Hand-over after the visit to the timber-frame plant

The customer builds house walls and lays wood-fibre insulation panels on them by hand, two people to a panel. He wants one worker to do it with a vacuum tube lifter on a pillar jib, with a panel gripper under the tube. We would build about 20 a year, each to order. It is a mid-priced machine.

**The load**
- Panels are 2,800 x 1,250 x 70 mm, up to 40 kg, porous and soft at the edges.
- They lie in tight stacks, so only the top face is free. It gets covered later: marks up to 20 mm deep are allowed there, none elsewhere.
- Along its length a panel needs support at least every 1.2 m, and within 0.4 m of each end.

**The place**
- Panel centres lie 2.0 to 4.5 m from the jib's pivot, over a 160 degree sweep. Panels must turn to any heading.
- He picks down to the last panel on a 150 mm pallet, and sets down on supports up to 1.3 m high.
- The roof beams are at 4.4 m. The concrete floor may be drilled.
- The hall is dry, 5 to 35 °C, with much fibre dust.
- There is a 400 V, 16 A three-phase socket, and air at 6 bar.

**The worker**
- He stands beyond the panel's long edge.
- Pushing the load sideways takes under 50 N. Starting to lift or lower takes under 20 N.

**Safety**
- If power or air fails, the panel stays up and can still be lowered.
- No wrong move of the hand may drop a hanging panel.
- Nothing restarts by itself after a power cut.

He may buy other grippers later, and wants to change them without tools.

We have milling, turning, sawing, welding and painting in house. Suppliers do cutting and bending of sheet, castings, mouldings, printed parts, rubber, heat treatment and plating.

## Design

## What hangs on the tube

The panel is 40 kg. I estimate the hanging gripper at 60 kg: heads 16, holders 5, bars and clamps 20, balance weights 6.6, control head and handle 12. The tube must therefore lift 100 kg, or 981 N. With tube, swivel and trolley, 116 kg (1,138 N) rolls along the jib.

## Choices that set the layout

| Question | Option | Verdict |
|---|---|---|
| Hold a porous panel from above | Suction pads | Air leaks through the panel |
| | Edge clamps | No room in a tight stack; they crush soft edges |
| | Slanted needles, opposed | Chosen: form fit, marks on top only |
| Support points | Four heads | Two columns can't meet both the 1.2 m and the 0.4 m limit |
| | Six heads | The middle arm's clamp would stand where the coupling goes |
| | Eight heads | Chosen: widest gap 1,020 mm, ends 250 mm |
| Tube bore at 280 mbar | 200 mm | 31,400 mm² x 0.028 MPa = 880 N: too weak |
| | 240 mm | Chosen: 45,240 mm² x 0.028 MPa = 1,267 N |
| Jib | Bare track, 80 x 140 | Sags about 94 mm at full reach, so the trolley runs outward |
| | Same track on three ties | Chosen |

## Needles that the load can't push back

Each head has two pistons of 25 mm bore at 45 degrees, pointing down and outward. Each drives twelve 2 mm needles through 20 mm. The tips end 19.5 x sin 45 = 13.8 mm below the face. A hanging panel pushes the needles further out, onto the pistons' end stops, so they hold without air.

If two heads carry the whole panel, each needle takes 196 N / 24 = 8 N. That bends it to about 72 MPa where it leaves the sole, which hardened 420 steel carries easily. The sole's holes guide and wipe the needles.

A piston gives 491 mm² x 0.6 MPa = 295 N. The limit on piercing is the gripper's weight: 589 N / 8 = 74 N per head before the head hops. That leaves about 4 N per needle on entry, which must be tested on real panels.

## A frame that lands unevenly

Every head hangs on a 16 mm stem with 35 mm of spring travel. The stem's bushes span 80 mm, so a head that lands toe first still slides: it would jam only above a friction of 80 / (2 x 128) = 0.31, more than lined bushes have. Fully pressed, a spring gives 1.04 N/mm x 46 mm = 48 N. All eight give 383 N, against the 410 N or so of frame and control head above them. On an estimated mass that doesn't show that the heads go right up: these parts must be weighed, and softer springs fitted if need be. The landing valves need only the first 5 mm.

That movement is also the interlock. Two diagonally opposite heads work landing valves in both needle lines. While these heads hang, the valves are shut and the needles can neither set nor release.

The beam and four arms are steel tube, 30 x 40 x 2 mm. Each arm with its heads and panel share weighs about 20 kg. With its own weight, this loads the beam to about 115 MPa and lowers its ends by about 12 mm. In aluminium they would drop three times as far.

The handle pulls the frame down on one side by an estimated 26 N m. Steel bars in the far ends of the arms answer with 6.6 kg x 9.81 x 0.43 m = 28 N m.

## Up, down and hold from one bow

The tube moves only while the bow is held off its rest. Raised, the bow presses a pilot regulator, which opens the lift valve at the tube's top by degrees. Pressed down, it opens a flap that lets air in through a foam filter. Let go, both are shut.

The flap's spring presses with 92 N. Suction pulls at most 201 mm² x 0.028 MPa = 5.6 N, so it can't open the flap. The grip is 200 mm from the shaft and the spring 38 mm, so lowering starts at no more than 92 x 38 / 200 = 17.5 N. Lifting starts against the pilot regulator's 50 N spring, 22 mm from the shaft: 50 x 22 / 200 = 5.5 N, plus the bow's own weight.

The flap's inlet is a 16 mm hole, which limits how fast a panel sinks. At the rated load's 220 mbar air enters at about 190 m/s, and such a hole passes some 0.7 of that: 201 mm² x 133 m/s / 45,240 mm² = 0.6 m/s with the bow pressed right down. A 32 mm hole would let the panel drop at 2.4 m/s.

The grip stands 912 mm from the centre, 287 mm beyond the panel's long edge.

## Jib, pillar and the hand-moved axes

| Axis | Needs | Has |
|---|---|---|
| Lift | 981 N | 1,267 N |
| Trolley, 3,250 mm | 285 N on each wheel | Four 50 mm ball-bearing wheels |
| Swivel, endless | About 1.3 kN axial | 6010 bearing, static rating about 16 kN |
| Slew, 180 degrees | 7.8 kN m / 1.054 m = 7.4 kN radial per bearing, with 1.9 kN axial on the lower one | Two 30 mm spherical plain bearings |

With a friction of 0.1, slewing takes about 30 N m, or 15 N at 2 m.

The outer tie is shallow, so it pulls about 9.4 kN. Its turnbuckle is rated at 15 kN. The 30 x 8 mm flat sees 9,400 / 142 = 66 MPa at its hole.

The pillar is 300 mm square with an 8 mm wall, for stiffness: the hung load tilts it about 0.6 mm per metre at the lower bracket. A 200 mm tube of the same wall would tilt 3.5 times as much. Of the foot's eight M20 anchors, the most loaded pulls at most 8.3 kN m / 0.58 m / 2 = 7.2 kN. Whether the slab bears that depends on its thickness and strength, which we must ask for.

## Making twenty a year

Even the 320 soles a year don't pay for a mould or die, so shapes suit bar, plate and tube.

| Pieces | Material | Process and what it asks |
|---|---|---|
| Head bodies, soles, needle plates, holders, clamps, valve box | 6061 | Milled; slanted holes on an angle plate |
| Glands, top cap, valve cup, bearing housing, swivel body | 6061 | Turned; fits that must align in one chucking |
| Pistons, stems, axles | 303 stainless | Turned |
| Needles | 420 stainless | Turned, hardened, ground |
| Head covers | 5052 | Laser-cut flat, no bends |
| Beam, arms | S355 | Sawn tube, galvanised |
| Pillar, post, control head | S235 | Sawn and cut, welded, painted |
| Coupling and trolley plates | S235 | Laser-cut, holes and pockets finished after |
| Control bow | S235 | Bent tube, one plane |
| Rail | 6063 | Sawn from extruded crane track |

Bought: lift tube, 2.2 kW blower, filters, valves, rotary union, bearings, wheels, buffers, turnbuckles, hoses, fittings, seals and screws.

## Air and hoses through a turning joint

The 50 mm suction hose and the 8 mm air line hang in coils from five carriers under the rail. The air line enters the swivel's spindle, passes a rotary union on its axis and spirals down inside the lift tube. A 4 mm signal line spirals beside it. Two 6 mm lines run from the hand valve through throttles and landing valves to all heads. Nothing electric hangs on the tube.

## Assembly and service

1. Anchor the pillar; hang post, rail and ties; run in carriers and trolley.
2. Build the swivel, hang it, and clamp on tube and control head.
3. Hold the coupling plate and the frame under the control head and screw in the four studs from below, so that their heads seat in 2 mm deep pockets under the centre plate. Fit the spring plunger that locks the frame. One stud stands 10 degrees off the square, so a frame enters one way only.
4. Clamp on the heads, run the lines, and level the rail under load with the turnbuckles.

Worn needles are punched out from behind. To change grippers, rest the frame on a stand, lower the control head onto it and hold the handle tube level, so that all four stud heads leave their pockets. Left alone, the handle tips the control head, and the far studs stay hooked. Then shut off and vent the air, pull two push-in lines and the plunger, and turn 15 degrees. The next gripper goes on in reverse: the plates hang 2.5 mm apart, so they can close by the 2 mm that the turn needs. A half-turned frame has no pockets to hold it, so the worker may lift a gripper only once the plunger has dropped in.

## Check against the brief

- **40 kg:** met for the tube only; 1,267 N against 981 N. The gripper's mass must be confirmed by weighing. That the needles hold in the soft fibre isn't shown: pull-out tests on real panels must settle their number and stroke.
- **Support:** met; 1,020 mm and 250 mm.
- **Marks:** met; 13.8 mm deep, top face only.
- **Reach and sweep:** met; 1.80 to 5.05 m, 180 degrees, endless swivel.
- **Heights:** met; the underside reaches 1,480 mm, and a panel can be taken from the floor itself.
- **Roof:** met; 3,980 mm.
- **Worker's place:** met; the grip is 287 mm outside the edge.
- **Starting force:** met, at most 17.5 N. It rises to about 30 N with the flap fully open.
- **Push under 50 N:** to be tested with the hoses on.
- **Power or air failure:** lowering is met, as the flap works by hand. Staying up is to be tested: shut valves and a non-return valve hold the panel, but any leak lets it sink slowly. Without air a landed panel stays pinned.
- **No drop by a wrong move:** met for the needles while the valve heads hang, though a panel that rests on something under just these two heads could be released. Whether it lies safely is for the worker to see, as under any crane. Missed for the release lever: the hand valve stays where it is put, so a lever pulled in mid-air would free the panel once something pushes these heads up. The landing interlock must cancel such a pull even while the lever is held, so a valve that springs back isn't enough; the air circuit for this has to be worked out. Met at the coupling once the plunger has dropped in: under a flat centre plate, pulling the plunger and turning the frame 15 degrees would drop it, even loaded, but the pockets hold the stud heads until the frame is raised 2 mm against its whole weight. Missed until the plunger has dropped in: a half-turned frame can be lifted and fall with its panel. A lock on the lift valve must prevent it, yet let the control head rise off a parked frame; how has to be worked out. The play that the pockets need lets the grip of an empty gripper rock by about 15 mm. The 16 mm inlet limits sinking to about 0.6 m/s with the bow pressed right down, which is to be tested.
- **Restart:** met by the switch's undervoltage release.
- **Supply:** met; the blower draws 5 A, and the air side is set to 6 bar at most. A little less costs only spare piston force and some of the lift valve's opening.
- **Dust and temperature:** filters and wiped needles; life to be tested.
- **Change without tools:** met for grippers that need only compressed air. The control head's floor is closed, so a suction gripper would get no vacuum. Will you want one later? Then the floor needs a port that can be closed.
- **Price:** not costed; parts and hours must be priced before release.

Two hazards remain. The grip moves with the panel, so at the last one on the pallet it is 343 + 220 = 563 mm above the floor and the worker stoops. Can the stacks stand higher? If not, the handle must be changed to reach up. And no sensor confirms that the needles are in, so a badly pinned panel could fall: that need is missed. An air interlock must keep the lift valve shut unless all needles are fully in the panel or all are fully drawn; how it senses that has to be worked out, it adds valves and lines to the heads, and other grippers must be able to free the valve too.

The model that follows doesn't have the needle interlock yet, nor a landing interlock that cancels a pull in mid-air, nor the coupling's lock. All must be finished before we release the machine. The vacuum port and a higher handle aren't drawn either, and only wait for your answers.

design.py (build123d, millimetres) builds the pieces and their assembly, and ends with product, the parts list, where each made piece names the folder of its shop programs. Its other words: bodies: what moves as one, the first standing still; joins: how the copies of a body hold; joints: a tree, each at 0 in the pose drawn; stops: copies that meet at the end of a range; couples: gears, screws, belts and cables; followers: pushed along until they touch; springs: their two ends; cables: drawn only; order: each copy with the way it comes from, and how far; show: about six seconds of the product at work; stands: false if it is held, hung or bolted down; mounted: what a wall, door or bench holds; carries: the load of its use; yearly: how many are made in a year; spec: the ratings, loads, sizes and flows of such a product; drives: what moves each axis; tools: tool points with their payload. Part 1 of 4:

FILE: design.py
"""Vacuum tube lifter on a pillar jib, with a frame of eight pneumatic needle grippers for porous panels."""

import math

from build123d import *


# ---------------------------------------------------------------- threads and holes
PITCH = {3: 0.5, 4: 0.7, 5: 0.8, 6: 1, 8: 1.25, 10: 1.5, 12: 1.75}  # ISO 261 coarse
TAP_DRILL = {3: 2.5, 4: 3.3, 5: 4.2, 6: 5, 8: 6.8, 10: 8.5, 12: 10.2}
CLEAR = {3: 3.4, 4: 4.5, 5: 5.5, 6: 6.6, 8: 9, 10: 11, 12: 13}  # ISO 273
SNUG = {8: 8.2, 10: 10.2, 12: 12.2}  # for bolts that carry across their shank
CAP_HEAD = {3: (5.5, 2.5), 4: (7, 3), 5: (8.5, 4), 6: (10, 5), 8: (13, 6), 10: (16, 8), 12: (18, 10)}  # ISO 4762: head, key
BUTTON_HEAD = {3: (5.7, 1.65, 2), 4: (7.6, 2.2, 2.5), 5: (9.5, 2.75, 3), 6: (10.5, 3.3, 4)}  # ISO 7380: head, height, key
HEXAGON = {5: (8, 3.5), 6: (10, 4), 8: (13, 5.3), 10: (16, 6.4), 12: (18, 7.5)}  # ISO 4017: across flats, head height
LOCK_NUT = {10: (8.4, 11.4), 12: (10.8, 14.4)}  # ISO 7040: hexagon, whole height
SHOULDER_12 = (10, 16, 18, 8)  # ISO 7379, shoulder 12: thread, its length, head, head height
G18, G18_PITCH, G18_DRILL = 9.73, 0.907, 8.8  # G1/8, ISO 228
G1, G1_PITCH, G1_DRILL, G1_L = 33.25, 2.309, 30.5, 13  # G1, ISO 228
GRIP = 0.04  # how much larger than its hole a pressed plastic part is
DRILL_POINT = 0.3  # of the diameter, at 118 degrees

# ---------------------------------------------------------------- needle head: z = 0 is the contact face, the ports look to +x
HEAD_L, HEAD_H, HEAD_T, HEAD_TOP, TOE_H = 256, 112, 60, 60, 14
SKIN = 1.9  # side plates and covers
BODY_T = HEAD_T - 2 * SKIN
SLANT = 45  # slopes, cylinders and needles; u runs along a needle, v square to it toward the slope
SIN = math.sin(math.radians(SLANT))
SLOPE_V = (HEAD_L / 2 + TOE_H) * SIN - SKIN
COVER_U, COVER_L, COVER_W = (HEAD_TOP / 2 - HEAD_H) * SIN, (HEAD_H - TOE_H) / SIN, 56
COVER_SCREWS = [(-21, 18), (21, 18)]
SLIT_X, SLIT_AT, SLIT_L, SLIT_W = -22.5, 97, 66, 3
STROKE = 20
BORE, BORE_V, BORE_FLOOR = 25, 72, -57
GLAND_BORE, GLAND_U, FRONT_U = 28, -19, -5
CLIP_U, CLIP_GROOVE, CLIP_SLOT = -9.05, 29.4, 1.3  # DIN 472, 28 x 1.2
RELIEF_D, RELIEF_U, LEAD_IN = 26, -28, 0.8  # the piston ring passes the air drilling untouched
UNDER_Z, FOOT_W, FOOT_R = 40, 26, 9
HEAD_BOLTS, HEAD_BOLT_DEPTH = [(x, y) for x in (-17.5, 17.5) for y in (-15, 15)], 16  # 4 x M8 on 30 x 35
EXTEND_Z, RETRACT_Z, PORT_THREAD = 85, 99, 8
EXTEND_DEPTH, RETRACT_DEPTH, RETRACT_D = 30, 11, 5
RISER_X, LINK_Z, LINK_D, LINK_HALF = -13, 58, 6, 34  # drillings to the rod sides
PLUG_D, PLUG_PITCH, PLUG_L, PLUG_THREAD, PLUG_SINK = 8, 1, 8, 11, 0.5  # DIN 906, M8 x 1
NOTCH_W = 17
SOLE_T, TOE_L, TOE_TOP = 6, 12, 12.5
RIB_W, RIB_H = 3, 3  # both soles butt against a rib under the body's foot
SOLE_SCREWS, SOLE_SINK, SOLE_THREAD = [(-15, 7.5), (15, 7.5)], 0.2, 12.5
SOLE_CSK = 2.24 * 4 + 2 * SOLE_SINK  # ISO 10642, M4
TOE_SCREW, TOP_SCREW_Z, FOOT_SCREW_Z, SKIN_THREAD, COVER_THREAD = (122, 6.5), 95, 14, 7.5, 10
NEEDLE_D, NEEDLE_L, NEEDLE_POINT, NEEDLE_TIP, NEEDLE_BUTT, NEEDLE_TAPER, NEEDLE_SEAT, NEEDLE_BACK = 2, 44, 7, 0.2, 1.7, 1.5, 10, 0.5
NEEDLE_COLUMNS, NEEDLE_ROWS = (-21, -7, 7, 21), (68, 88, 108)  # where they leave the sole
NEEDLE_HOLE, NEEDLE_MOUTH, NEEDLE_GUIDE = 1.98, 2.4, 2.3
KNOCK_OUT, PUNCH_D, KNOCK_WEB = 1.4, 3, 2.5  # a needle is pressed in dry to the shoulder, and punched out from behind when worn
ROW_V = [y * SIN for y in NEEDLE_ROWS]
PISTON_D, PISTON_L, BUFFER_D, BUFFER_L = 24.6, 11, 12, 1  # at 60 mm/s it needs no cushions
BAND_GROOVE, BAND_Z, BAND_W, BAND_T = 21.9, 2, 2.5, 1.53  # the guide band keeps the piston off the bore
PISTON_GROOVE, PISTON_GROOVE_W, PISTON_RING_Z = 20.9, 3.15, 7.2  # ISO 3601, ring 20 x 2.5
ROD_D, ROD_END, ROD_THREAD, ROD_FLATS, ROD_FLAT_L = 9.96, 70, 12, 8, 10
GLAND_D, GLAND_L, NOSE_D, NOSE_L, ROD_PASS = 27.95, 9.95, 18, 7, 10.2
GLAND_GROOVE, ROD_GROOVE, RING_W, GLAND_RING_Z, ROD_RING_Z = 24.8, 13.2, 2.65, 5, 6.4  # ISO 3601, 2 mm cords
ROD_BUSH = (10, 14, 10)
PLATE_W, PLATE_EDGE, PLATE_HEEL, PLATE_HEEL_V, PLATE_GRIP, PLATE_COUNTERBORE = 50, 4, 14, -7, 7, 9.5
PLATE_PILOT, PLATE_PILOT_L = 10, 3  # the rod's end centres the plate
PLATE_U = BORE_FLOOR + ROD_END
STEPS = [(v - BORE_V, v - NEEDLE_BACK - NEEDLE_L + NEEDLE_SEAT - PLATE_U) for v in ROW_V]  # each row and its face, from the rod's end

# ---------------------------------------------------------------- sprung holder
FLANGE_W, FLANGE_T, FLANGE_R, BOSS_D, BOSS_TOP = 50, 6, 5, 28, 16
SPRING_PILOT_D, SPRING_PILOT_L = 21, 2
STEM_D, STEM_HEAD_D, STEM_HEAD_T = 15.97, 24, 5
SPIGOT_D, SPIGOT_L, CROSS_PIN_DROP, CROSS_PIN_HOLE = 14, 15, 5.5, 3.98
TRAVEL = 35
STEM_SLOT_W, STEM_SLOT_DEPTH, DOG_D, DOG_TIP, DOG_Z, DOG_L = 5.7, 4, 8, 5.5, 11, 20  # ISO 4028, M8
STEM_OFFSET = 35  # from the arm's centre
BLOCK_W, BLOCK_H, BLOCK_NOSE, BLOCK_SPLIT = 30, 68, 20, 42
CLAMP_GAP, HOLDER_CAP_T, HOLDER_CAP_CHAMFER, HOLDER_SCREW_Z, HOLDER_THREAD = 2, 20, 8, 27, 13
COUNTERBORE_D, COUNTERBORE_DEPTH = 11, 8
STEM_BUSH, RECESS_D, RECESS_DEPTH = (16, 18, 15), 26, 22
SLEEVE_SEAT, SLEEVE_PLAY, SLEEVE_COLLAR_D, SLEEVE_COLLAR_T = 21, 0.03, 26, 12  # its bushes span 80, so a head that lands toe first still gives
HEAD_SPRING = dict(wire=1.6, outer=25, active_coils=5, free_length=70, fitted_length=SPRING_PILOT_L + TRAVEL + RECESS_DEPTH)
LANDING_HEADS, FLAG_D, FLAG_T, FLAG_THREAD = (5, 2), 60, 3.04, 11  # while these two heads hang, their flags keep the landing valves shut
LANDING_VALVE, LANDING_TRAVEL, LANDING_SCREWS, LANDING_THREAD = (38, 18, 44), (-1, 5), [(15, 26), (-15, -4)], 9
LANDING_PORT_X, LANDING_PORT_Z = 6.5, (18, 5)  # extend and retract

# ---------------------------------------------------------------- frame; heights count from the panel's top
PANEL_TOP = 1400  # over the floor
PANEL = (2800, 1250, 70)
HEAD_X, ROW_Y = (-1150, -510, 510, 1150), 400
BAR_W, BAR_H, BAR_WALL, BAR_R, BAR_PLAY = 30, 40, 2, 4, 0.6  # EN 10305-5 tube; the play takes its tolerance and its zinc
BEAM_L, ARM_L, END_SCREW, PLUG_T = 2690, 1230, 25, 5
RIVET_NUT_D, RIVET_NUT_L, RIVET_NUT_THREAD, RIVET_NUT_RIM = 7, 10, 6, (10, 1)  # M5, as set
ARM_Z = HEAD_H + BOSS_TOP + TRAVEL + BLOCK_H / 2
CROSS_WEB, CROSS_NOTCH, CROSS_HALF, CROSS_TIP, CROSS_SCREW, CROSS_THREAD = 5, 18, 31, 8, 23, 17
CAP_L, CAP_BACK, CAP_COUNTERBORE = 40, 12, 11
TRIM, TRIM_END, TRIM_SCREW, TRIM_THREAD = (300, 20, 35), 580, 20, 12  # a weight in the far end of each arm balances the handle
BEAM_Z = ARM_Z + BAR_H + CROSS_WEB
BEAM_TOP = BEAM_Z + BAR_H / 2
CENTRE_D, CENTRE_T, COUPLING_T, CENTRE_CAP_X = 200, 9.53, 4.76, 60
KEY_R, KEY_TURN, KEY_SLOT, KEY_EYE = 75, 15, 10.5, 17.5  # bayonet
POCKET_D, POCKET_DEPTH = 17, 2  # the studs' heads seat in these, so a hanging frame can't turn
STUD_D, STUD_L, STUD_SIZE, STUD_THREAD = 10, 10, 8, 13  # ISO 7379
KEY_ANGLES = (55, 135, 225, 315)  # one stands off the square, so the frame enters one way round only
TAB_R, TAB_ANGLE, TAB_W, TAB_BLEND, INDEX_HOLE = 140, 203, 40, 30, 6.3
BEAM_TIES, ARM_TIE_Y, HANDLE_TIES = (-940, -740, 740, 940), 200, (-360, -530)

# ---------------------------------------------------------------- control head, handle and valve box
SHELL_D, SHELL_WALL, SHELL_H, FLOOR_T, FLOOR_PLAY = 240, 3, 151, 9.53, 0.4
SHELL_Z = BEAM_TOP + POCKET_DEPTH + STUD_L + COUPLING_T
HANDLE_Z, HANDLE_D, HANDLE_WALL, HANDLE_FROM, HANDLE_TO, HANDLE_PLAY = 343, 45, 2, 50, 610, 0.24  # a hole saw of 1 25/32 inch
STAY_W, STAY_T, STAY_Y, STAY_H = 60, 4.76, -55, HANDLE_Z - SHELL_Z - FLOOR_T
HANDLE_FLANGE_D, HANDLE_FLANGE_T, HANDLE_PCD = 74, 14, 62
HANDLE_SOCKET, FLANGE_BORE, FLANGE_MOUTH, FLANGE_LEAD_IN = 3, 41, 42.2, 2.2  # the neck seals in the flange's turned bore, away from the weld
HANDLE_L = HANDLE_TO - HANDLE_FROM - HANDLE_FLANGE_T + HANDLE_SOCKET
NECK_D, NECK_FLANGE_T, NECK_L, NECK_BORE = 48, 12, 45, 34
NECK_SPIGOT, NECK_SPIGOT_L, NECK_GROOVE = 40.8, 10, 37.8
NECK_SEAT, NECK_PILOT, NECK_PILOT_L = 40, 39.8, 6
BOX_W, BOX_REAR, BOX_FRONT, BOX_LOW, BOX_HIGH, BOX_R = 62, 57, -78, -41, 38, 6  # from the bow's shaft
SHAFT_Y = -(HANDLE_TO + NECK_L + BOX_REAR)
ROOM_W, ROOM_REAR, ROOM_FRONT, ROOM_FLOOR, ROOM_R = 42, 43, -70, -27, 12
LID_T, LID_THREAD = 6.35, 11.5
LID_SCREWS = [(x, y) for x in (-25, 25) for y in (BOX_FRONT + 7, BOX_REAR - 7)]
INLET_Y, INLET_D, PAD_D, PAD_T = -38, 16, 38, 2  # the inlet is the orifice that limits how fast a panel sinks
MAT, MAT_SCREW_X, FILTER_COVER_T = (BOX_W, 56, 10), 22, 1.9
FILTER_SLOTS, FILTER_SLOT_PITCH, FILTER_SLOT = 7, 7, (32, 5)
FLAP_W, FLAP_HUB, FLAP_TOP, FLAP_TAIL, FLAP_T, FLAP_R, FLAP_SEAT_D, FLAP_SEAT = 36, 12, 19, 32, 10, 8.5, 16.5, 3
ROCKER_W, ROCKER_PLAY, ROCKER_R, ROCKER_TAIL, ROCKER_TOE, ROCKER_PIN, PIN_ACCESS = 12.7, 0.4, 11, (20, 28), (35, 41), (4, 20), 6
BOW_LIFT, BOW_TURN = 8, 12  # up from its rest, to lift, and down, to lower
STOP_Y, STOP_L = 24, 25
PILOT_Y, PILOT_D, PILOT_PITCH, PILOT_NUT = 22, 16, 1.5, (24, 4)  # M16 x 1.5
PILOT_OUT, PILOT_L, PILOT_BODY, PILOT_TRAVEL = 6, 30, (20, 18), (-4, 0)
TAPPET_D, TAPPET_L, TAPPET_COLLAR = 5, 30, (10, 4)  # the plungers of the pilot valve and the landing valves
ADJUSTER_D, ADJUSTER_L, COLLAR_D, COLLAR_T, GUIDE_D, GUIDE_L, COLLAR_Z = 10, 28, 18, 2, 11.5, 16, -22
ADJUSTER_SLOT, ADJUSTER_RELIEF = (1.6, 2.5), 7.8
FLAP_SEAT_Z = BOX_HIGH - PAD_T - FLAP_T + FLAP_SEAT
VALVE_SPRING = dict(wire=2, outer=16, active_coils=9, free_length=63, fitted_length=FLAP_SEAT_Z - COLLAR_Z - COLLAR_T)
SHAFT_D, SHAFT_L, SHAFT_CHAMFER, SHAFT_BUSH, SHAFT_PIN_HOLE = 11.96, 114, 0.8, (12, 14, 9, 20, 1), 4.02
HUB_D, HUB_W, HUB_X, HUB_BORE, HUB_SOCKET = 36, 24, 45, 12, 10
BOW_D, BOW_WALL, BOW_R, BOW_LEG, BOW_SPLAY, BOW_SIDE, BOW_PLAY = 16, 1.5, 32, 80, 25, 56, 0.5
GAUGE_PORTS = [(-26, 27), (-50, 23), (-56, -12)]
LEVER_PIVOT, LEVER_T, LEVER_H, LEVER_L, LEVER_TAIL, LEVER_R = (20, -32), 4, 15, 180, 25, 10  # it ends a finger's width short of the bow's grip
LEVER_IN, LEVER_BAR_D, LEVER_STOP, LEVER_PLAY = BOX_W / 2 + 1, 6, 20, 0.2
LEVER_PIN_D, LEVER_PIN_L, LEVER_PIN_SIZE, LEVER_PIN_THREAD = 5, 6, 4, 8  # shoulder screws
VALVE, VALVE_Z, VALVE_SCREWS, SPOOL_D, SPOOL_TRAVEL, SPOOL_PLAY = (28, 24, 58), 13, [(-9, -10), (9, 8)], 6, 6, 0.5
VALVE_PORTS, VALVE_PORT_L = (22, 8, -5), 14  # supply, extend, retract; they slant up, clear of the raised bow
SPOOL_Y = BOX_FRONT - VALVE[1] / 2
LEVER_BAR = LEVER_PIVOT[0] - SPOOL_Y
THROTTLE_ANGLE, THROTTLE_Z, THROTTLE_PITCH = -61, 347, 48
THROTTLE_PAD, THROTTLE, THROTTLE_SCREWS, PAD_SCREW_Z = (40, 70, 9), (30, 22, 14), [(-10, 7), (10, -7)], 7
FEED_ANGLE, FEED_Z, BULKHEAD_D = -140, 365, 14  # M14 x 1
SIGNAL_ANGLE, SIGNAL_Z, SIGNAL_UNION_D = -120, 350, 10  # M10 x 1

# ---------------------------------------------------------------- lift tube and swivel
LIFT = (-150, 1400)
TUBE_Z, TUBE_L, CUFF_L, CUFF_T = 385, 800, 45, 4
FOLDS, FOLD_DEPTH, FOLD_WALL = 44, 23, 2  # 2,145 of wall, for 2,110 at the lowest
SLEEVE_D, STRAP_D, CLIP_W, CLIP_SQUEEZE = 274, 262, 14, 1
CAP_Z = TUBE_Z + TUBE_L
TOP_CAP_D, TOP_CAP_T, TOP_CAP_WALL, TOP_CAP_WEB, TOP_CAP_BORE = 270, 8, 6, 20, 72
CUP_D, CUP_H, CUP_BORE, CUP_DEPTH, CUP_PCD, CUP_THREAD = 148, 36, 116, 22, 136, 10.5  # it parts the suction side from the lift tube
CUP_SINK, CUP_PLAY, CUP_GROOVE = 1.5, 0.2, (120, 125.4, 1.55)  # ISO 3601, ring 120 x 2
CUP_Z = CAP_Z + TOP_CAP_T - TOP_CAP_WEB + CUP_SINK
LIFT_VALVE_R, LIFT_VALVE_D, LIFT_VALVE_L, LIFT_VALVE_BORE, LIFT_VALVE_STROKE = 40, 56, 95, 26, 8
BEARING, BEARING_SINK = (50, 80, 16), 4  # 6010, on k5 and in K7
HOUSING_D, HOUSING_H, HOUSING_FLANGE_D, HOUSING_FLANGE_T, HOUSING_PCD, HOUSING_THREAD = 96, 29, 126, 20, 110, 11.5
HOUSING_RECESS = (85.4, 1.55)  # ISO 3601, ring 80 x 2
SEAL, SEAL_Z = (55, 72, 8), 21  # DIN 3760
HOUSING_Z = CAP_Z + TOP_CAP_T
SWIVEL_Z = HOUSING_Z + BEARING[2] - BEARING_SINK
SWIVEL_D, SWIVEL_FROM, SWIVEL_TOP, SWIVEL_END, SWIVEL_BORE, SWIVEL_BORE_TOP = 90, 19, 150, -24, 40, 92
SWIVEL_GROOVE, SWIVEL_SLOT = 47, 2.15  # DIN 471, 50 x 2
HOSE_PORT_Z, HOSE_FACE, HOSE_FACE_H = 70, 36, 56
FORK_W, FORK_SLOT, FORK_DEPTH, FORK_BOLT_Z, EYE_BUSH = 50, 13.2, 40, 132, (12, 14, 12)
FEED_FACE, FEED_FACE_D = 42, 26  # the air line enters the spindle and runs down its axis to the rotary union
HOSE_D, HOSE_BORE, HOSE_SPIGOT_L, CHECK_D, CHECK_L, CHECK_SEAT = 56, 50, 76, 40, 40, -30
FINE, FINE_PITCH, FINE_L, FINE_RELIEF, FINE_BORE = 36, 1.5, 13, 33.6, 29  # M36 x 1.5
HOSE_FLATS, HOSE_FLAT_L = 46, 28  # 19 of them stand clear of the swivel body
CHECK_CLIP_Z, CHECK_GROOVE, CHECK_SLOT = CHECK_SEAT - CHECK_L, 42.5, 1.85  # DIN 472, 40 x 1.75

# ---------------------------------------------------------------- crane; heights count from the floor, x along the jib from its pivot
JIB_ANGLE, REACH, RUN = -35, 4800, (-3000, 250)
RAIL_Z, RAIL_FROM, RAIL_L = 2820, 45, 5200
RAIL_W, RAIL_H, RAIL_WALL, RAIL_LIP, RAIL_SLOT, RAIL_TRACK, RAIL_ROOF = 80, 140, 5, 8, 30, 59, 10
RAIL_BOLTS, RAIL_BOLT_Z, RAIL_STOP_Z = (110, 220), 100, 47
WHEEL_D, WHEEL_IN, WHEEL_OUT, WHEEL_HUB, WHEELBASE = 50, 17, 33, 27, 150
AXLE_D, AXLE_HOLE, AXLE_L, AXLE_CHAMFER, AXLE_GROOVE, AXLE_SLOT = 12, 11.97, 62, 0.6, 11.5, 1.1  # DIN 471, 12 x 1
TROLLEY_L, TROLLEY_T, TROLLEY_TOP, TROLLEY_EYE = 220, 12.7, 57, 36
BUMPER = (20, 20, 2, 6, 18)  # rubber, its length, its plate, the stud and its length
AXLE_Z = RAIL_LIP + WHEEL_D / 2
HANG_Z = PANEL_TOP + SWIVEL_Z + FORK_BOLT_Z - RAIL_Z
STOP_D, STOP_WALL, STOP_SLEEVE_L = 16, 2.5, RAIL_W - 2 * RAIL_WALL - 0.2
RAIL_STOPS = [REACH + run + s * (TROLLEY_L / 2 + BUMPER[1] + STOP_D / 2) for run, s in zip(RUN, (-1, 1))]
CARRIERS, CARRIER_PARK = (3650, 2750, 1850, 1100, 500), 300
HOSE_Z = PANEL_TOP + SWIVEL_Z + HOSE_PORT_Z
COIL_H, COIL_W, COIL_OFFSET = 590, 440, 30
POST_D, POST_WALL, POST_Z, POST_L = 80, 5, 2652, 1056
POST_PLUG_T, POST_PLUG_L, POST_PLUG_D, POST_PLUG_BORE, PIVOT_SEAT = 8, 25, 69.6, 42, 46.97  # the seat is 47 P7
PIVOT_BUSH, PIVOT_BALL = (30, 47, 18), (40.7, 22)  # ISO 12240-1, series E: they take up what the welds leave out of line
PIVOT_GAP = (PIVOT_BALL[1] - PIVOT_BUSH[2]) / 2
PIVOT_D, PIVOT_L, PIVOT_HEAD_D, PIVOT_HEAD_T, PIVOT_SCREW_X, PIVOT_HOLE, PIVOT_PLAY = 29.95, 45, 72, 8, 26, 30.2, 2  # the brackets are tacked with the post between them
PLATE_T = 12.7
CHEEK_FROM, CHEEK_TO, CHEEK_H, CHEEK_T, CHEEK_Y = -30, 260, 120, 7.94, RAIL_W / 2 + 0.1  # they are welded with a spacer between them
SLEW_STOP, SLEW_STOP_Y, SLEW_STOP_Z = (63, 63, 4, 10, 20), 100, RAIL_Z + 45  # rubber, its length, its plate, the stud and its length
BRACKET_R, BRACKET_L = 110, CHEEK_Y + CHEEK_T + SLEW_STOP[1]
BRACKET_Z = (POST_Z - POST_PLUG_T - PIVOT_GAP - PLATE_T, POST_Z + POST_L + POST_PLUG_T + PIVOT_GAP + PIVOT_PLAY)
TIE_PLATE_L, TIE_PLATE_H, TIE_PLATE_TOP, TIE_PLATE_X = 160, 160, POST_Z + POST_L + POST_PLUG_T, 170
TIE_W, TIE_T, TIE_END = 30, 8, 20
TURNBUCKLE_L, JAW_W, JAW_SLOT, JAW_DEPTH = 380, 30, 14, 45  # M16, from bolt to bolt, 50 each way
LUG_W, LUG_H, LUG_T, LUG_L, LUG_HOLE_Z, LUG_SCREW_X, LUG_SCREW_Y = 30, 50, 5, 100, 28, 35, 22  # a pair holds each tie
NUT_PLATE = (110, 63)  # inside the rail, under each pair of lugs
TIES = [(4400, 25), (2900, 75), (1400, 130)]  # where each meets the rail, and its hole under the tie plate's top
PILLAR_W, PILLAR_WALL, PILLAR_R, PILLAR_H = 300, 8, 16, 3950
FOOT, FOOT_T, ANCHOR, ANCHOR_D = 700, 25.4, 290, 24  # M20 anchors
GUSSET, GUSSET_LAND = (180, 300), 25
PILLAR_CAP_T, VENT_D = 4.76, 10
BLOWER_Z, BLOWER_BOLTS = 560, [(y, z) for y in (-110, 110) for z in (-60, 60)]
SWITCH_Z, SERVICE_Z, HOLDER_Z, WALL_SCREWS = 1000, 1300, 2000, (-55, 55)  # the switch faces the work
EARTH_AT = (-25, -175)  # from the switch
SIGNAL_D, LINE_D, FEED_D, MAINS_D, EARTH_D = 4, 6, 8, 10, 3.5

X, Y, Z = Vector(1, 0, 0), Vector(0, 1, 0), Vector(0, 0, 1)
UP, DOWN = (Align.CENTER, Align.CENTER, Align.MIN), (Align.CENTER, Align.CENTER, Align.MAX)
U, V = Vector(0, SIN, -SIN), Vector(0, SIN, SIN)


# ================================================================ places and features
def place(origin, z=Z, x=None):
    """The place whose z axis points along z."""
    if x is None:
        x = Y if abs(z.X) > 0.9 else X - z * X.dot(z)
    return Location(Plane(origin=origin, z_dir=z, x_dir=x))


def polar(radius, angle, z=0):
    return Vector(radius * math.cos(math.radians(angle)), radius * math.sin(math.radians(angle)), z)


def slide(u, v=BORE_V, x=0):
    """A place on the +y slide of a head, with z along the needles and y toward the slope."""
    return place(U * u + V * v + X * x, U, -X)


def drill_depth(size, thread):
    return thread + 3 * PITCH[size]


ENDS = [Rot(0, 0, 0), Rot(0, 0, 180)]
COVER = place(U * COVER_U + V * SLOPE_V, V, X)


def half_section(points):
    """A face from (diameter, height) corners; a third number chamfers that corner."""
    corners, out = [Vector(p[0] / 2, p[1]) for p in points], []
    for k, (corner, point) in enumerate(zip(corners, points)):
        near = (corners[k - 1], corners[(k + 1) % len(corners)])
        out += [corner + (n - corner).normalized() * point[2] for n in near] if len(point) > 2 else [corner]
    face = Face(Wire.make_polygon(out))
    return face if face.normal_at().Z > 0 else -face


class Profile(BaseSketchObject):
    """The half section of a turned piece."""

    def __init__(self, *points):
        super().__init__(half_section(points))


class Cut(BasePartObject):
    """A round cut into the piece along -z."""

    def __init__(self, *points):
        outline = half_section([(0, 0), *points])
        super().__init__(Solid.revolve(Plane.XZ * outline, 360, Axis.Z), mode=Mode.SUBTRACT)


class Bored(Cut):
    def __init__(self, d, depth, lead_in=0):
        mouth = [(d + 2 * lead_in, 0), (d, -lead_in)] if lead_in else [(d, 0)]
        super().__init__(*mouth, (d, -depth), (0, -depth))


class Drilled(Cut):
    def __init__(self, d, depth):
        super().__init__((d, 0), (d, -depth), (0, -depth - DRILL_POINT * d))


class Tapped(Cut):
    def __init__(self, size, thread, drill=None, depth=None):
        drill, depth = drill or TAP_DRILL[size], depth or drill_depth(size, thread)
        super().__init__((size, 0), (size, -thread), (drill, -thread), (drill, -depth), (0, -depth - DRILL_POINT * drill))


class Socket(BasePartObject):
    """A hexagon socket, cut along -z."""

    def __init__(self, key, depth):
        corners = [polar(key / math.sqrt(3), a) for a in range(0, 360, 60)]
        super().__init__(Solid.extrude(Face(Wire.make_polygon(corners)), -Z * depth), mode=Mode.SUBTRACT)


# ================================================================ needle head
def make_head_body():
    shoulder, chin = U * FRONT_U + V * SLOPE_V, UNDER_Z + FRONT_U / SIN
    half = [(RIB_W / 2, SOLE_T - RIB_H), (RIB_W / 2, SOLE_T), (FOOT_W / 2, SOLE_T), (FOOT_W / 2, UNDER_Z),
            (chin, UNDER_Z), (shoulder.Y, shoulder.Z), (SLOPE_V / SIN - HEAD_H, HEAD_H)]
    with BuildPart() as body:
        with BuildSketch(Plane.YZ) as outline:
            Polygon(*half, *[(-y, z) for y, z in half[::-1]], align=None)
            fillet([p for p in outline.vertices() if abs(abs(p.X) - FOOT_W / 2) + abs(p.Y - UNDER_Z) < 0.01], FOOT_R)
        extrude(amount=BODY_T / 2, both=True)
        for end in ENDS:
            with Locations(end * slide(FRONT_U)):
                Bored(GLAND_BORE, FRONT_U - GLAND_U, LEAD_IN)
            with Locations(end * slide(GLAND_U)):
                Bored(RELIEF_D, GLAND_U - RELIEF_U)
            with Locations(end * slide(RELIEF_U)):
                Bored(BORE, RELIEF_U - BORE_FLOOR, (RELIEF_D - BORE) / 2)
            with Locations(end * slide(CLIP_U + CLIP_SLOT)):
                Bored(CLIP_GROOVE, CLIP_SLOT)
            with Locations(*[end * COVER * Pos(*p) for p in COVER_SCREWS]):
                Tapped(4, COVER_THREAD)
            with Locations(*[end * place((*p, SOLE_T), -Z) for p in SOLE_SCREWS]):
                Tapped(4, SOLE_THREAD)
        with Locations(*[(*p, HEAD_H) for p in HEAD_BOLTS]):
            Tapped(8, HEAD_BOLT_DEPTH)
        with Locations(place((BODY_T / 2, 0, EXTEND_Z), X)):  # breaks into the floors of both bores
            Tapped(G18, PORT_THREAD, G18_DRILL, EXTEND_DEPTH)
        with Locations(place((BODY_T / 2, 0, RETRACT_Z), X)):  # leads by riser, cross drilling and link to both rod sides
            Tapped(G18, PORT_THREAD, G18_DRILL, RETRACT_DEPTH)
            Drilled(RETRACT_D, BODY_T / 2 - RISER_X)
        with Locations((RISER_X, 0, HEAD_H)):
            Tapped(PLUG_D, PLUG_THREAD, PLUG_D - PLUG_PITCH, HEAD_H - LINK_Z + 4)
        with Locations(place((-BODY_T / 2, 0, LINK_Z), -X)):
            Tapped(PLUG_D, PLUG_THREAD, PLUG_D - PLUG_PITCH, BODY_T / 2 + 4)
        with Locations(place((0, LINK_HALF, LINK_Z), Y)):
            Bored(LINK_D, 2 * LINK_HALF)
        with Locations(place((-BODY_T / 2, 0, TOP_SCREW_Z), -X), place((BODY_T / 2, 0, FOOT_SCREW_Z), X)):
            Tapped(3, SKIN_THREAD)
    return body.part


def skin_plate(screw_z, ports):
    half = [(HEAD_L / 2, 0), (HEAD_L / 2, TOE_H), (HEAD_TOP / 2, HEAD_H)]
    with BuildPart() as plate:
        with BuildSketch():
            Polygon(*half, *[(-y, z) for y, z in half[::-1]], align=None)
            with Locations(TOE_SCREW, (-TOE_SCREW[0], TOE_SCREW[1]), (0, screw_z)):
                Circle(CLEAR[3] / 2, mode=Mode.SUBTRACT)
            if ports:
                SlotCenterPoint((0, HEAD_H), (0, EXTEND_Z), NOTCH_W, mode=Mode.SUBTRACT)
        extrude(amount=SKIN)
    return plate.part


def make_side_plate():
    return skin_plate(TOP_SCREW_Z, False)


def make_port_plate():
    return skin_plate(FOOT_SCREW_Z, True)


def make_slope_cover():
    with BuildPart() as cover:
        with BuildSketch():
            Rectangle(COVER_W, COVER_L, align=(Align.CENTER, Align.MIN))
            with Locations(*COVER_SCREWS):
                Circle(CLEAR[4] / 2, mode=Mode.SUBTRACT)
            with Locations((SLIT_X, SLIT_AT)):  # shows where the needle plate stands
                SlotOverall(SLIT_L, SLIT_W, rotation=90, mode=Mode.SUBTRACT)
        extrude(amount=SKIN)
    return cover.part


def make_sole():
    end = HEAD_L / 2
    with BuildPart() as sole:
        with BuildSketch(Plane.YZ):
            Polygon((RIB_W / 2, 0), (end, 0), (end, TOE_TOP), (end - TOE_L, TOE_TOP), (end - TOE_L, SOLE_T), (RIB_W / 2, SOLE_T), align=None)
        extrude(amount=BODY_T / 2, both=True)
        with Locations(*[slide(v + NEEDLE_D, v, x) for v in ROW_V for x in NEEDLE_COLUMNS]):  # they guide and wipe the needles
            Bored(NEEDLE_GUIDE, SOLE_T / SIN + 2 * NEEDLE_D)
        with Locations(*[place(p, -Z) for p in SOLE_SCREWS]):
            Bored(CLEAR[4], SOLE_T, (SOLE_CSK - CLEAR[4]) / 2)
        with Locations(*[place((s * BODY_T / 2, *TOE_SCREW), X * s) for s in (-1, 1)]):
            Tapped(3, SKIN_THREAD)
    return sole.part


def make_piston():
    low, high = PISTON_RING_Z - PISTON_GROOVE_W / 2, PISTON_RING_Z + PISTON_GROOVE_W / 2
    with BuildPart() as piston:
        with BuildSketch(Plane.XZ):
            Profile((0, 0), (BUFFER_D, 0), (BUFFER_D, BUFFER_L), (PISTON_D, BUFFER_L, 0.5),
                    (PISTON_D, BAND_Z), (BAND_GROOVE, BAND_Z), (BAND_GROOVE, BAND_Z + RING_W), (PISTON_D, BAND_Z + RING_W),
                    (PISTON_D, low), (PISTON_GROOVE, low), (PISTON_GROOVE, high), (PISTON_D, high), (PISTON_D, PISTON_L, 0.5), (ROD_D, PISTON_L), (ROD_D, ROD_END, 0.6), (0, ROD_END))
        revolve(axis=Axis.Z)
        with Locations((0, 0, ROD_END)):
            Tapped(5, ROD_THREAD)
        with Locations(*[(0, s * (ROD_FLATS + ROD_D) / 2, ROD_END) for s in (-1, 1)]):  # spanner flats
            Box(ROD_D, ROD_D, ROD_FLAT_L, align=DOWN, mode=Mode.SUBTRACT)
    return piston.part


def make_gland():
    seat, w = ROD_BUSH[2] - NOSE_L, RING_W / 2
    with BuildPart() as gland:
        with BuildSketch(Plane.XZ):
            Profile((ROD_BUSH[1], -NOSE_L, 0.4), (NOSE_D, -NOSE_L, 0.4), (NOSE_D, 0), (GLAND_D, 0, 0.4),
                    (GLAND_D, GLAND_RING_Z - w), (GLAND_GROOVE, GLAND_RING_Z - w), (GLAND_GROOVE, GLAND_RING_Z + w), (GLAND_D, GLAND_RING_Z + w),
                    (GLAND_D, GLAND_L), (ROD_PASS, GLAND_L),
                    (ROD_PASS, ROD_RING_Z + w), (ROD_GROOVE, ROD_RING_Z + w), (ROD_GROOVE, ROD_RING_Z - w), (ROD_PASS, ROD_RING_Z - w),
                    (ROD_PASS, seat), (ROD_BUSH[1], seat))
        revolve(axis=Axis.Z)
    return gland.part


def make_needle_plate():
    front, top = STEPS[0][0] - PLATE_EDGE, STEPS[-1][0] + PLATE_EDGE
    edges = [v - PLATE_EDGE for v, _ in STEPS] + [top]
    stairs = [p for k, (_, u) in enumerate(STEPS) for p in ((edges[k], u), (edges[k + 1], u))]
    with BuildPart() as plate:
        with BuildSketch(Plane.YZ):
            Polygon((front, -PLATE_HEEL), (PLATE_HEEL_V, -PLATE_HEEL), (PLATE_HEEL_V, -PLATE_PILOT_L), (top, -PLATE_PILOT_L), *stairs[::-1], align=None)
        extrude(amount=PLATE_W / 2, both=True)
        for v, u in STEPS:
            with Locations(*[(x, v, u) for x in NEEDLE_COLUMNS]):
                Bored(NEEDLE_HOLE, NEEDLE_SEAT, (NEEDLE_MOUTH - NEEDLE_HOLE) / 2)
                Bored(KNOCK_OUT, NEEDLE_SEAT + KNOCK_WEB)
            with Locations(*[place((x, v, -PLATE_HEEL), -Z) for x in NEEDLE_COLUMNS]):
                Drilled(PUNCH_D, PLATE_HEEL + u - NEEDLE_SEAT - KNOCK_WEB)
        with Locations(place((0, 0, -PLATE_PILOT_L), -Z)):
            Bored(PLATE_PILOT, PLATE_PILOT_L)
        with Locations((0, 0, STEPS[-1][1])):
            Bored(PLATE_COUNTERBORE, STEPS[-1][1] - PLATE_GRIP)
            Bored(CLEAR[5], STEPS[-1][1])
    return plate.part


def make_needle():
    with BuildPart() as needle:
        with BuildSketch(Plane.XZ):
            Profile((0, 0), (NEEDLE_BUTT, 0), (NEEDLE_D, NEEDLE_TAPER), (NEEDLE_D, NEEDLE_L - NEEDLE_POINT), (NEEDLE_TIP, NEEDLE_L), (0, NEEDLE_L))
        revolve(axis=Axis.Z)
    return needle.part


# ================================================================ sprung holder
def make_head_flange():
    with BuildPart() as flange:
        with BuildSketch():
            RectangleRounded(FLANGE_W, FLANGE_W, FLANGE_R)
            with Locations(*HEAD_BOLTS):
                Circle(CLEAR[8] / 2, mode=Mode.SUBTRACT)
        extrude(amount=FLANGE_T)
        Cylinder(BOSS_D / 2, BOSS_TOP - SPRING_PILOT_L, align=UP)
        Cylinder(SPRING_PILOT_D / 2, BOSS_TOP, align=UP)
        with Locations((0, 0, BOSS_TOP)):
            Bored(SPIGOT_D, BOSS_TOP, 0.3)
        with Locations(place((0, BOSS_D / 2, BOSS_TOP - CROSS_PIN_DROP), Y)):
            Bored(CROSS_PIN_HOLE, BOSS_D)
    return flange.part


SLEEVE_TOP = BLOCK_H / 2 + SLEEVE_COLLAR_T
STEM_L = TRAVEL + BLOCK_H + SLEEVE_COLLAR_T
STEM_SLOT_Z, STEM_SLOT_L = (TRAVEL + BLOCK_H) / 2 + DOG_Z, TRAVEL + DOG_TIP + 3


def make_stem():
    with BuildPart() as stem:
        with BuildSketch(Plane.XZ):
            Profile((0, -SPIGOT_L), (SPIGOT_D - 0.02, -SPIGOT_L, 0.6), (SPIGOT_D - 0.02, 0), (STEM_D, 0, 0.3), (STEM_D, STEM_L), (STEM_HEAD_D, STEM_L),
                    (STEM_HEAD_D, STEM_L + STEM_HEAD_T, 0.8), (0, STEM_L + STEM_HEAD_T))
        revolve(axis=Axis.Z)
        with BuildSketch(Plane.YZ.offset(STEM_D / 2)):  # the dog screw runs here, so the head can't turn
            with Locations((0, STEM_SLOT_Z)):
                SlotOverall(STEM_SLOT_L, STEM_SLOT_W, rotation=90)
        extrude(amount=-STEM_SLOT_DEPTH, mode=Mode.SUBTRACT)
        with Locations(place((0, SPIGOT_D / 2, -CROSS_PIN_DROP), Y)):
            Bored(CROSS_PIN_HOLE, SPIGOT_D)
        with Locations((0, 0, STEM_L + STEM_HEAD_T)):
            Tapped(5, FLAG_THREAD)
    return stem.part


def make_stem_flag():
    with BuildPart() as flag:
        with BuildSketch():
            Circle(FLAG_D / 2)
            Circle(CLEAR[5] / 2, mode=Mode.SUBTRACT)
        extrude(amount=FLAG_T)
    return flag.part


def make_guide_sleeve():
    d, high = SLEEVE_SEAT - SLEEVE_PLAY, BLOCK_H / 2
    with BuildPart() as sleeve:
        with BuildSketch(Plane.XZ):
            Profile((STEM_BUSH[1], -high, 0.3), (d, -high, 0.3), (d, high), (SLEEVE_COLLAR_D, high), (SLEEVE_COLLAR_D, SLEEVE_TOP, 0.5), (STEM_BUSH[1], SLEEVE_TOP, 0.3))
        revolve(axis=Axis.Z)
        with Locations(place((d / 2, 0, DOG_Z), X)):
            Bored(CLEAR[DOG_D], d / 2)
    return sleeve.part


def coil(spring):
    with BuildPart() as tube:
        with BuildSketch():
            Circle(spring["outer"] / 2)
            Circle(spring["outer"] / 2 - spring["wire"], mode=Mode.SUBTRACT)
        extrude(amount=spring["fitted_length"])
    return tube.part


def make_head_spring():
    return coil(HEAD_SPRING)


def make_holder_block():
    with BuildPart() as block:
        with Locations(((BLOCK_NOSE - BLOCK_SPLIT) / 2, 0)):
            Box(BLOCK_NOSE + BLOCK_SPLIT, BLOCK_W, BLOCK_H)
        with Locations((-STEM_OFFSET, 0)):
            Box(BAR_W, BLOCK_W, BAR_H + BAR_PLAY, mode=Mode.SUBTRACT)
        with Locations((0, 0, BLOCK_H / 2)):
            Bored(SLEEVE_SEAT, BLOCK_H, 0.5)
        with Locations(place((0, 0, -BLOCK_H / 2), -Z)):
            Bored(RECESS_D, RECESS_DEPTH, 0.5)
        with Locations(*[place((-BLOCK_SPLIT, 0, s * HOLDER_SCREW_Z), -X) for s in (-1, 1)]):
            Tapped(6, HOLDER_THREAD)
        with Locations(place((BLOCK_NOSE, 0, DOG_Z), X)):
            Bored(DOG_D, BLOCK_NOSE)
        with Locations(*[place((x, BLOCK_W / 2, z), Y) for x, z in LANDING_SCREWS]):
            Tapped(4, LANDING_THREAD)
    return block.part


HOLDER_CAP_NOTCH = STEM_OFFSET + BAR_W / 2 - BLOCK_SPLIT - CLAMP_GAP


def make_holder_cap():
    with BuildPart() as cap:
        Box(BLOCK_H, BLOCK_W, HOLDER_CAP_T, align=UP)
        chamfer(cap.edges().filter_by(Axis.X).group_by(Axis.Z)[-1], HOLDER_CAP_CHAMFER)
        Box(BAR_H + BAR_PLAY, BLOCK_W, HOLDER_CAP_NOTCH, align=UP, mode=Mode.SUBTRACT)
        with Locations(*[(s * HOLDER_SCREW_Z, 0, HOLDER_CAP_T) for s in (-1, 1)]):
            Bored(COUNTERBORE_D, COUNTERBORE_DEPTH)
            Bored(CLEAR[6], HOLDER_CAP_T)
    return cap.part


# ================================================================ frame
def bar(length, trimmed=False):
    with BuildPart() as tube:
        with BuildSketch(Plane.YZ):
            RectangleRounded(BAR_W, BAR_H, BAR_R)
            RectangleRounded(BAR_W - 2 * BAR_WALL, BAR_H - 2 * BAR_WALL, BAR_R - BAR_WALL, mode=Mode.SUBTRACT)
        extrude(amount=length / 2, both=True)
        with Locations(*[(s * (length / 2 - END_SCREW), 0, BAR_H / 2) for s in (-1, 1)]):  # these screws keep a loosened clamp on the bar
            Bored(RIVET_NUT_D, BAR_WALL)
        if trimmed:
            with Locations(place((TRIM_END - TRIM_SCREW, 0, -BAR_H / 2), -Z)):
                Bored(CLEAR[6], BAR_WALL)
    return tube.part


def make_beam():
    return bar(BEAM_L)


def make_cross_arm():
    return bar(ARM_L, trimmed=True)


def make_trim_weight():
    with BuildPart() as weight:
        Box(*TRIM, align=(Align.MAX, Align.CENTER, Align.MIN))
        with Locations(place((-TRIM_SCREW, 0, 0), -Z)):
            Tapped(6, TRIM_THREAD)
    return weight.part


def make_cross_block():
    high = CROSS_NOTCH + CROSS_WEB / 2
    with BuildPart() as block:
        Box(2 * CROSS_HALF, 2 * CROSS_HALF, 2 * high)
        chamfer(block.edges().filter_by(Axis.Z), CROSS_HALF - CROSS_TIP)
        with Locations((0, 0, high)):
            Box(2 * CROSS_HALF, BAR_W + BAR_PLAY, CROSS_NOTCH, align=DOWN, mode=Mode.SUBTRACT)
        with Locations((0, 0, -high)):
            Box(BAR_W + BAR_PLAY, 2 * CROSS_HALF, CROSS_NOTCH, align=UP, mode=Mode.SUBTRACT)
        with Locations(*[p for s in (-1, 1) for p in (place((0, s * CROSS_SCREW, high)), place((s * CROSS_SCREW, 0, -high), -Z))]):
            Tapped(6, CROSS_THREAD)
    return block.part


def make_clamp_cap():
    with BuildPart() as cap:
        with BuildSketch(Plane.XY.offset(-CROSS_NOTCH)) as plan:
            Rectangle(CAP_L, 2 * CROSS_HALF)
            chamfer(plan.vertices(), CAP_L / 2 - CROSS_TIP)
        extrude(amount=CROSS_NOTCH + CAP_BACK)
        Box(CAP_L, BAR_W + BAR_PLAY, CROSS_NOTCH, align=DOWN, mode=Mode.SUBTRACT)
        with Locations(*[(0, s * CROSS_SCREW, CAP_BACK) for s in (-1, 1)]):
            Bored(COUNTERBORE_D, CAP_COUNTERBORE)
            Bored(CLEAR[6], CROSS_NOTCH + CAP_BACK)
    return cap.part


def tabbed_disc(turn=0):
    """With a turn, the tab spans that angle: the plunger rides on it all the way, until it drops in."""
    with BuildSketch() as disc:
        if turn:
            with BuildLine():
                rim = CenterArc((0, 0), TAB_R, TAB_ANGLE, turn)
                Polyline(rim @ 1, (0, 0), rim @ 0)
            make_face()
            offset(amount=TAB_W / 2)
        else:
            SlotCenterPoint(polar(TAB_R / 2, TAB_ANGLE), polar(TAB_R, TAB_ANGLE), TAB_W)
        Circle(CENTRE_D / 2)
        fillet([p for p in disc.vertices() if abs(Vector(p).length - CENTRE_D / 2) < 0.01 and p.X < 0], TAB_BLEND)
    return disc.sketch


CENTRE_SCREWS = [(x * CENTRE_CAP_X, y * CROSS_SCREW) for x in (-1, 1) for y in (-1, 1)]


def make_centre_plate():
    with BuildPart() as plate:
        with BuildSketch():
            add(tabbed_disc(KEY_TURN))
            for angle in KEY_ANGLES:
                SlotArc(Edge.make_circle(KEY_R, start_angle=angle, end_angle=angle + KEY_TURN), KEY_SLOT, mode=Mode.SUBTRACT)
                with Locations(polar(KEY_R, angle + KEY_TURN)):
                    Circle(KEY_EYE / 2, mode=Mode.SUBTRACT)
            with Locations(polar(TAB_R, TAB_ANGLE)):
                Circle(INDEX_HOLE / 2, mode=Mode.SUBTRACT)
            with Locations(*CENTRE_SCREWS):
                Circle(6 / 2, mode=Mode.SUBTRACT)
        extrude(amount=CENTRE_T)
        with Locations(*[place(polar(KEY_R, a), -Z) for a in KEY_ANGLES]):
            Bored(POCKET_D, POCKET_DEPTH)
    return plate.part


def make_coupling_plate():
    with BuildPart() as plate:
        with BuildSketch():
            add(tabbed_disc())
            with Locations(*[polar(KEY_R, a) for a in KEY_ANGLES]):
                Circle(SNUG[STUD_SIZE] / 2, mode=Mode.SUBTRACT)
            with Locations(polar(TAB_R, TAB_ANGLE)):
                Circle(12 / 2, mode=Mode.SUBTRACT)  # M12 x 1.5
        extrude(amount=COUPLING_T)
    return plate.part


# ================================================================ control head and handle
def radial(angle, z, radius=SHELL_D / 2):
    """A place on the control head's wall, with z outward and y up."""
    return place(polar(radius, angle, z), polar(1, angle), polar(1, angle + 90))


SHELL_UNIONS = [(BULKHEAD_D, FEED_ANGLE, FEED_Z), (SIGNAL_UNION_D, SIGNAL_ANGLE, SIGNAL_Z)]


def make_control_shell():
    with BuildPart() as shell:
        with BuildSketch():
            Circle(SHELL_D / 2)
            Circle(SHELL_D / 2 - SHELL_WALL, mode=Mode.SUBTRACT)
        extrude(amount=SHELL_H)
        with Locations(radial(-90, HANDLE_Z - SHELL_Z)):
            Bored(HANDLE_D + HANDLE_PLAY, 4 * SHELL_WALL)
        for size, angle, z in SHELL_UNIONS:
            with Locations(radial(angle, z - SHELL_Z)):
                Bored(size, 2 * SHELL_WALL)
        with Locations(*[radial(THROTTLE_ANGLE, THROTTLE_Z + s * PAD_SCREW_Z - SHELL_Z) for s in (-1, 1)]):
            Bored(3, 2 * SHELL_WALL)
    return shell.part


def make_control_floor():  # closed: needle tooling takes no vacuum
    with BuildPart() as floor:
        with BuildSketch():
            Circle((SHELL_D - FLOOR_PLAY) / 2 - SHELL_WALL)
            with Locations(*[polar(KEY_R, a) for a in KEY_ANGLES]):
                Circle(STUD_SIZE / 2, mode=Mode.SUBTRACT)
        extrude(amount=FLOOR_T)
    return floor.part


def make_handle_stay():  # it takes the handle's leverage off the shell's thin wall
    with BuildPart() as stay:
        with BuildSketch():
            Rectangle(STAY_W, STAY_H, align=(Align.CENTER, Align.MAX))
            Circle((HANDLE_D + HANDLE_PLAY) / 2, mode=Mode.SUBTRACT)
        extrude(amount=STAY_T)
    return stay.part


def pipe(d, wall, length):
    with BuildPart() as tube:
        with BuildSketch():
            Circle(d / 2)
            Circle(d / 2 - wall, mode=Mode.SUBTRACT)
        extrude(amount=length)
    return tube.part


def make_handle_tube():
    return pipe(HANDLE_D, HANDLE_WALL, HANDLE_L)


HANDLE_SCREWS = [polar(HANDLE_PCD / 2, a) for a in range(0, 360, 90)]


def make_handle_flange():
    socket = HANDLE_D + HANDLE_PLAY
    with BuildPart() as flange:
        with BuildSketch(Plane.XZ):
            Profile((socket, 0), (HANDLE_FLANGE_D, 0, 0.5), (HANDLE_FLANGE_D, HANDLE_FLANGE_T, 0.5), (FLANGE_MOUTH, HANDLE_FLANGE_T),
                    (FLANGE_BORE, HANDLE_FLANGE_T - FLANGE_LEAD_IN), (FLANGE_BORE, HANDLE_SOCKET), (socket, HANDLE_SOCKET))
        revolve(axis=Axis.Z)
        with Locations(*[p + Z * HANDLE_FLANGE_T for p in HANDLE_SCREWS]):
            Bored(CLEAR[5], HANDLE_FLANGE_T)
    return flange.part


NECK_RING_Z = -6


def make_neck():
    low, high = NECK_RING_Z - RING_W / 2, NECK_RING_Z + RING_W / 2
    with BuildPart() as neck:
        with BuildSketch(Plane.XZ):
            Profile((NECK_BORE, -NECK_SPIGOT_L), (NECK_SPIGOT, -NECK_SPIGOT_L, 1), (NECK_SPIGOT, low), (NECK_GROOVE, low), (NECK_GROOVE, high), (NECK_SPIGOT, high),
                    (NECK_SPIGOT, 0), (HANDLE_FLANGE_D, 0, 0.5), (HANDLE_FLANGE_D, NECK_FLANGE_T, 1.5), (NECK_D, NECK_FLANGE_T), (NECK_D, NECK_L),
                    (NECK_PILOT, NECK_L), (NECK_PILOT, NECK_L + NECK_PILOT_L, 0.5), (NECK_BORE, NECK_L + NECK_PILOT_L))
        revolve(axis=Axis.Z)
        with Locations(*[p + Z * NECK_FLANGE_T for p in HANDLE_SCREWS]):
            Bored(5, NECK_FLANGE_T)
    return neck.part


LEVER_STOP_AT = (LEVER_PIVOT[0] + LEVER_STOP, LEVER_PIVOT[1] + (LEVER_H + CAP_HEAD[4][0]) / 2)
LEVER_THREAD, LEVER_STOP_THREAD = 10, 7.5


def box_plan():
    with BuildSketch() as plan:
        with Locations((0, (BOX_REAR + BOX_FRONT) / 2)):
            RectangleRounded(BOX_W, BOX_REAR - BOX_FRONT, BOX_R)
    return plan.sketch


def room_plan():
    with BuildSketch() as plan:
        with Locations((0, (ROOM_REAR + ROOM_FRONT) / 2)):
            RectangleRounded(ROOM_W, ROOM_REAR - ROOM_FRONT, ROOM_R)
    return plan.sketch

def make_valve_box():
    with BuildPart() as box:
        with BuildSketch(Plane.XY.offset(BOX_LOW)):
            add(box_plan())
        extrude(amount=BOX_HIGH - BOX_LOW)
        with BuildSketch(Plane.XY.offset(ROOM_FLOOR)):
            add(room_plan())
        extrude(amount=BOX_HIGH - ROOM_FLOOR, mode=Mode.SUBTRACT)
        with Locations(*[(*p, BOX_HIGH) for p in LID_SCREWS]):
            Tapped(4, LID_THREAD)
        with Locations(place((0, BOX_REAR, 0), Y)):
            Bored(NECK_SEAT, BOX_REAR - ROOM_REAR + ROOM_R)
        for s in (-1, 1):
            with Locations(place((s * BOX_W / 2, 0, 0), X * s)):
                Bored(SHAFT_BUSH[1], BOX_W / 2, 0.5)
            with Locations(place((s * BOX_W / 2, *LEVER_PIVOT), X * s)):
                Tapped(LEVER_PIN_SIZE, LEVER_THREAD)
            with Locations(place((s * BOX_W / 2, *LEVER_STOP_AT), X * s)):
                Tapped(4, LEVER_STOP_THREAD)
        with Locations(*[place((BOX_W / 2, *p), X) for p in GAUGE_PORTS]):
            Bored(6, BOX_W / 2)
        with Locations(*[place((x, BOX_FRONT, VALVE_Z + z), -Y) for x, z in VALVE_SCREWS]):
            Bored(4, ROOM_FRONT - BOX_FRONT + 4)
        for y, size in ((PILOT_Y, PILOT_D), (INLET_Y, ADJUSTER_D)):
            with Locations((0, y, ROOM_FLOOR)):
                Bored(size, ROOM_FLOOR - BOX_LOW)
    return box.part


MAT_SCREWS = [(s * MAT_SCREW_X, INLET_Y) for s in (-1, 1)]


def make_valve_lid():  # it lies on flange sealant
    with BuildPart() as lid:
        with BuildSketch():
            add(box_plan())
            for d, spots in ((INLET_D, [(0, INLET_Y)]), (CLEAR[4], LID_SCREWS), (4, MAT_SCREWS), (5, [(0, STOP_Y)])):
                with Locations(*spots):
                    Circle(d / 2, mode=Mode.SUBTRACT)
        extrude(amount=LID_T)
    return lid.part


def make_filter_mat():
    with BuildPart() as mat:
        with BuildSketch():
            RectangleRounded(MAT[0], MAT[1], BOX_R)
            with GridLocations(2 * MAT_SCREW_X, 0, 2, 1):
                Circle(8 / 2, mode=Mode.SUBTRACT)
        extrude(amount=MAT[2])
    return mat.part


def make_filter_cover():
    with BuildPart() as cover:
        with BuildSketch():
            RectangleRounded(MAT[0], MAT[1], BOX_R)
            with GridLocations(2 * MAT_SCREW_X, 0, 2, 1):
                Circle(CLEAR[4] / 2, mode=Mode.SUBTRACT)
            with GridLocations(0, FILTER_SLOT_PITCH, 1, FILTER_SLOTS):
                SlotOverall(*FILTER_SLOT, mode=Mode.SUBTRACT)
        extrude(amount=FILTER_COVER_T)
    return cover.part


def make_valve_flap():  # it is free on the bow's shaft, astride the rocker
    top, tip, hub = BOX_HIGH - PAD_T, INLET_Y - PAD_D / 2, FLAP_HUB
    hollows = [(-10.5, FLAP_TOP), (-23, top - FLAP_T)]
    with BuildPart() as flap:
        with BuildSketch(Plane.YZ) as side:
            Polygon((FLAP_TAIL, -hub), (FLAP_TAIL, FLAP_TOP), hollows[0], (INLET_Y + PAD_D / 2 + 2, top), (tip, top), (tip, top - FLAP_T), hollows[1], (-10, -hub), align=None)
            fillet([p for p in side.vertices() if any((Vector(p) - Vector(h)).length < 0.01 for h in hollows)], FLAP_R)
            Circle(HUB_BORE / 2, mode=Mode.SUBTRACT)
        extrude(amount=FLAP_W / 2, both=True)
        Box(ROCKER_W + ROCKER_PLAY, 2 * FLAP_TAIL, 2 * hub, mode=Mode.SUBTRACT)
        with Locations(place((0, INLET_Y, top - FLAP_T), -Z)):
            Bored(FLAP_SEAT_D, FLAP_SEAT)
        with Locations((0, 0, FLAP_TOP)):  # the rocker's pin is driven in here
            Bored(PIN_ACCESS, FLAP_TOP - hub)
    return flap.part


def tail_height(face, y, turn):
    """Where a face of the flap or the rocker stands at y, once it has turned."""
    return face / math.cos(math.radians(turn)) + y * math.tan(math.radians(turn))


def make_bow_rocker():  # its tail lifts the flap's tail or presses the pilot valve; its toe stops the raised bow on the box's floor
    front, rear = [(y, tail_height(ROOM_FLOOR, y, BOW_LIFT)) for y in ROCKER_TOE]
    hollow = Vector(front[0], -ROCKER_R)
    with BuildPart() as rocker:
        with BuildSketch() as outline:
            Polygon((0, ROCKER_R), (0, -ROCKER_R), hollow, front, rear, (rear[0], 0), (ROCKER_TAIL[1], FLAP_HUB), (ROCKER_TAIL[0], FLAP_HUB), align=None)
            fillet(outline.vertices().sort_by_distance(hollow)[0], 2)
            Circle(ROCKER_R)
            Circle(HUB_BORE / 2, mode=Mode.SUBTRACT)
        extrude(amount=ROCKER_W)
        with Locations(place((0, FLAP_HUB, ROCKER_W / 2), Y)):
            Bored(CROSS_PIN_HOLE, FLAP_HUB + ROCKER_R)
    return rocker.part


def make_flap_pad():
    with BuildPart() as pad:
        Cylinder(PAD_D / 2, PAD_T, align=UP)
    return pad.part


def make_valve_spring():
    return coil(VALVE_SPRING)
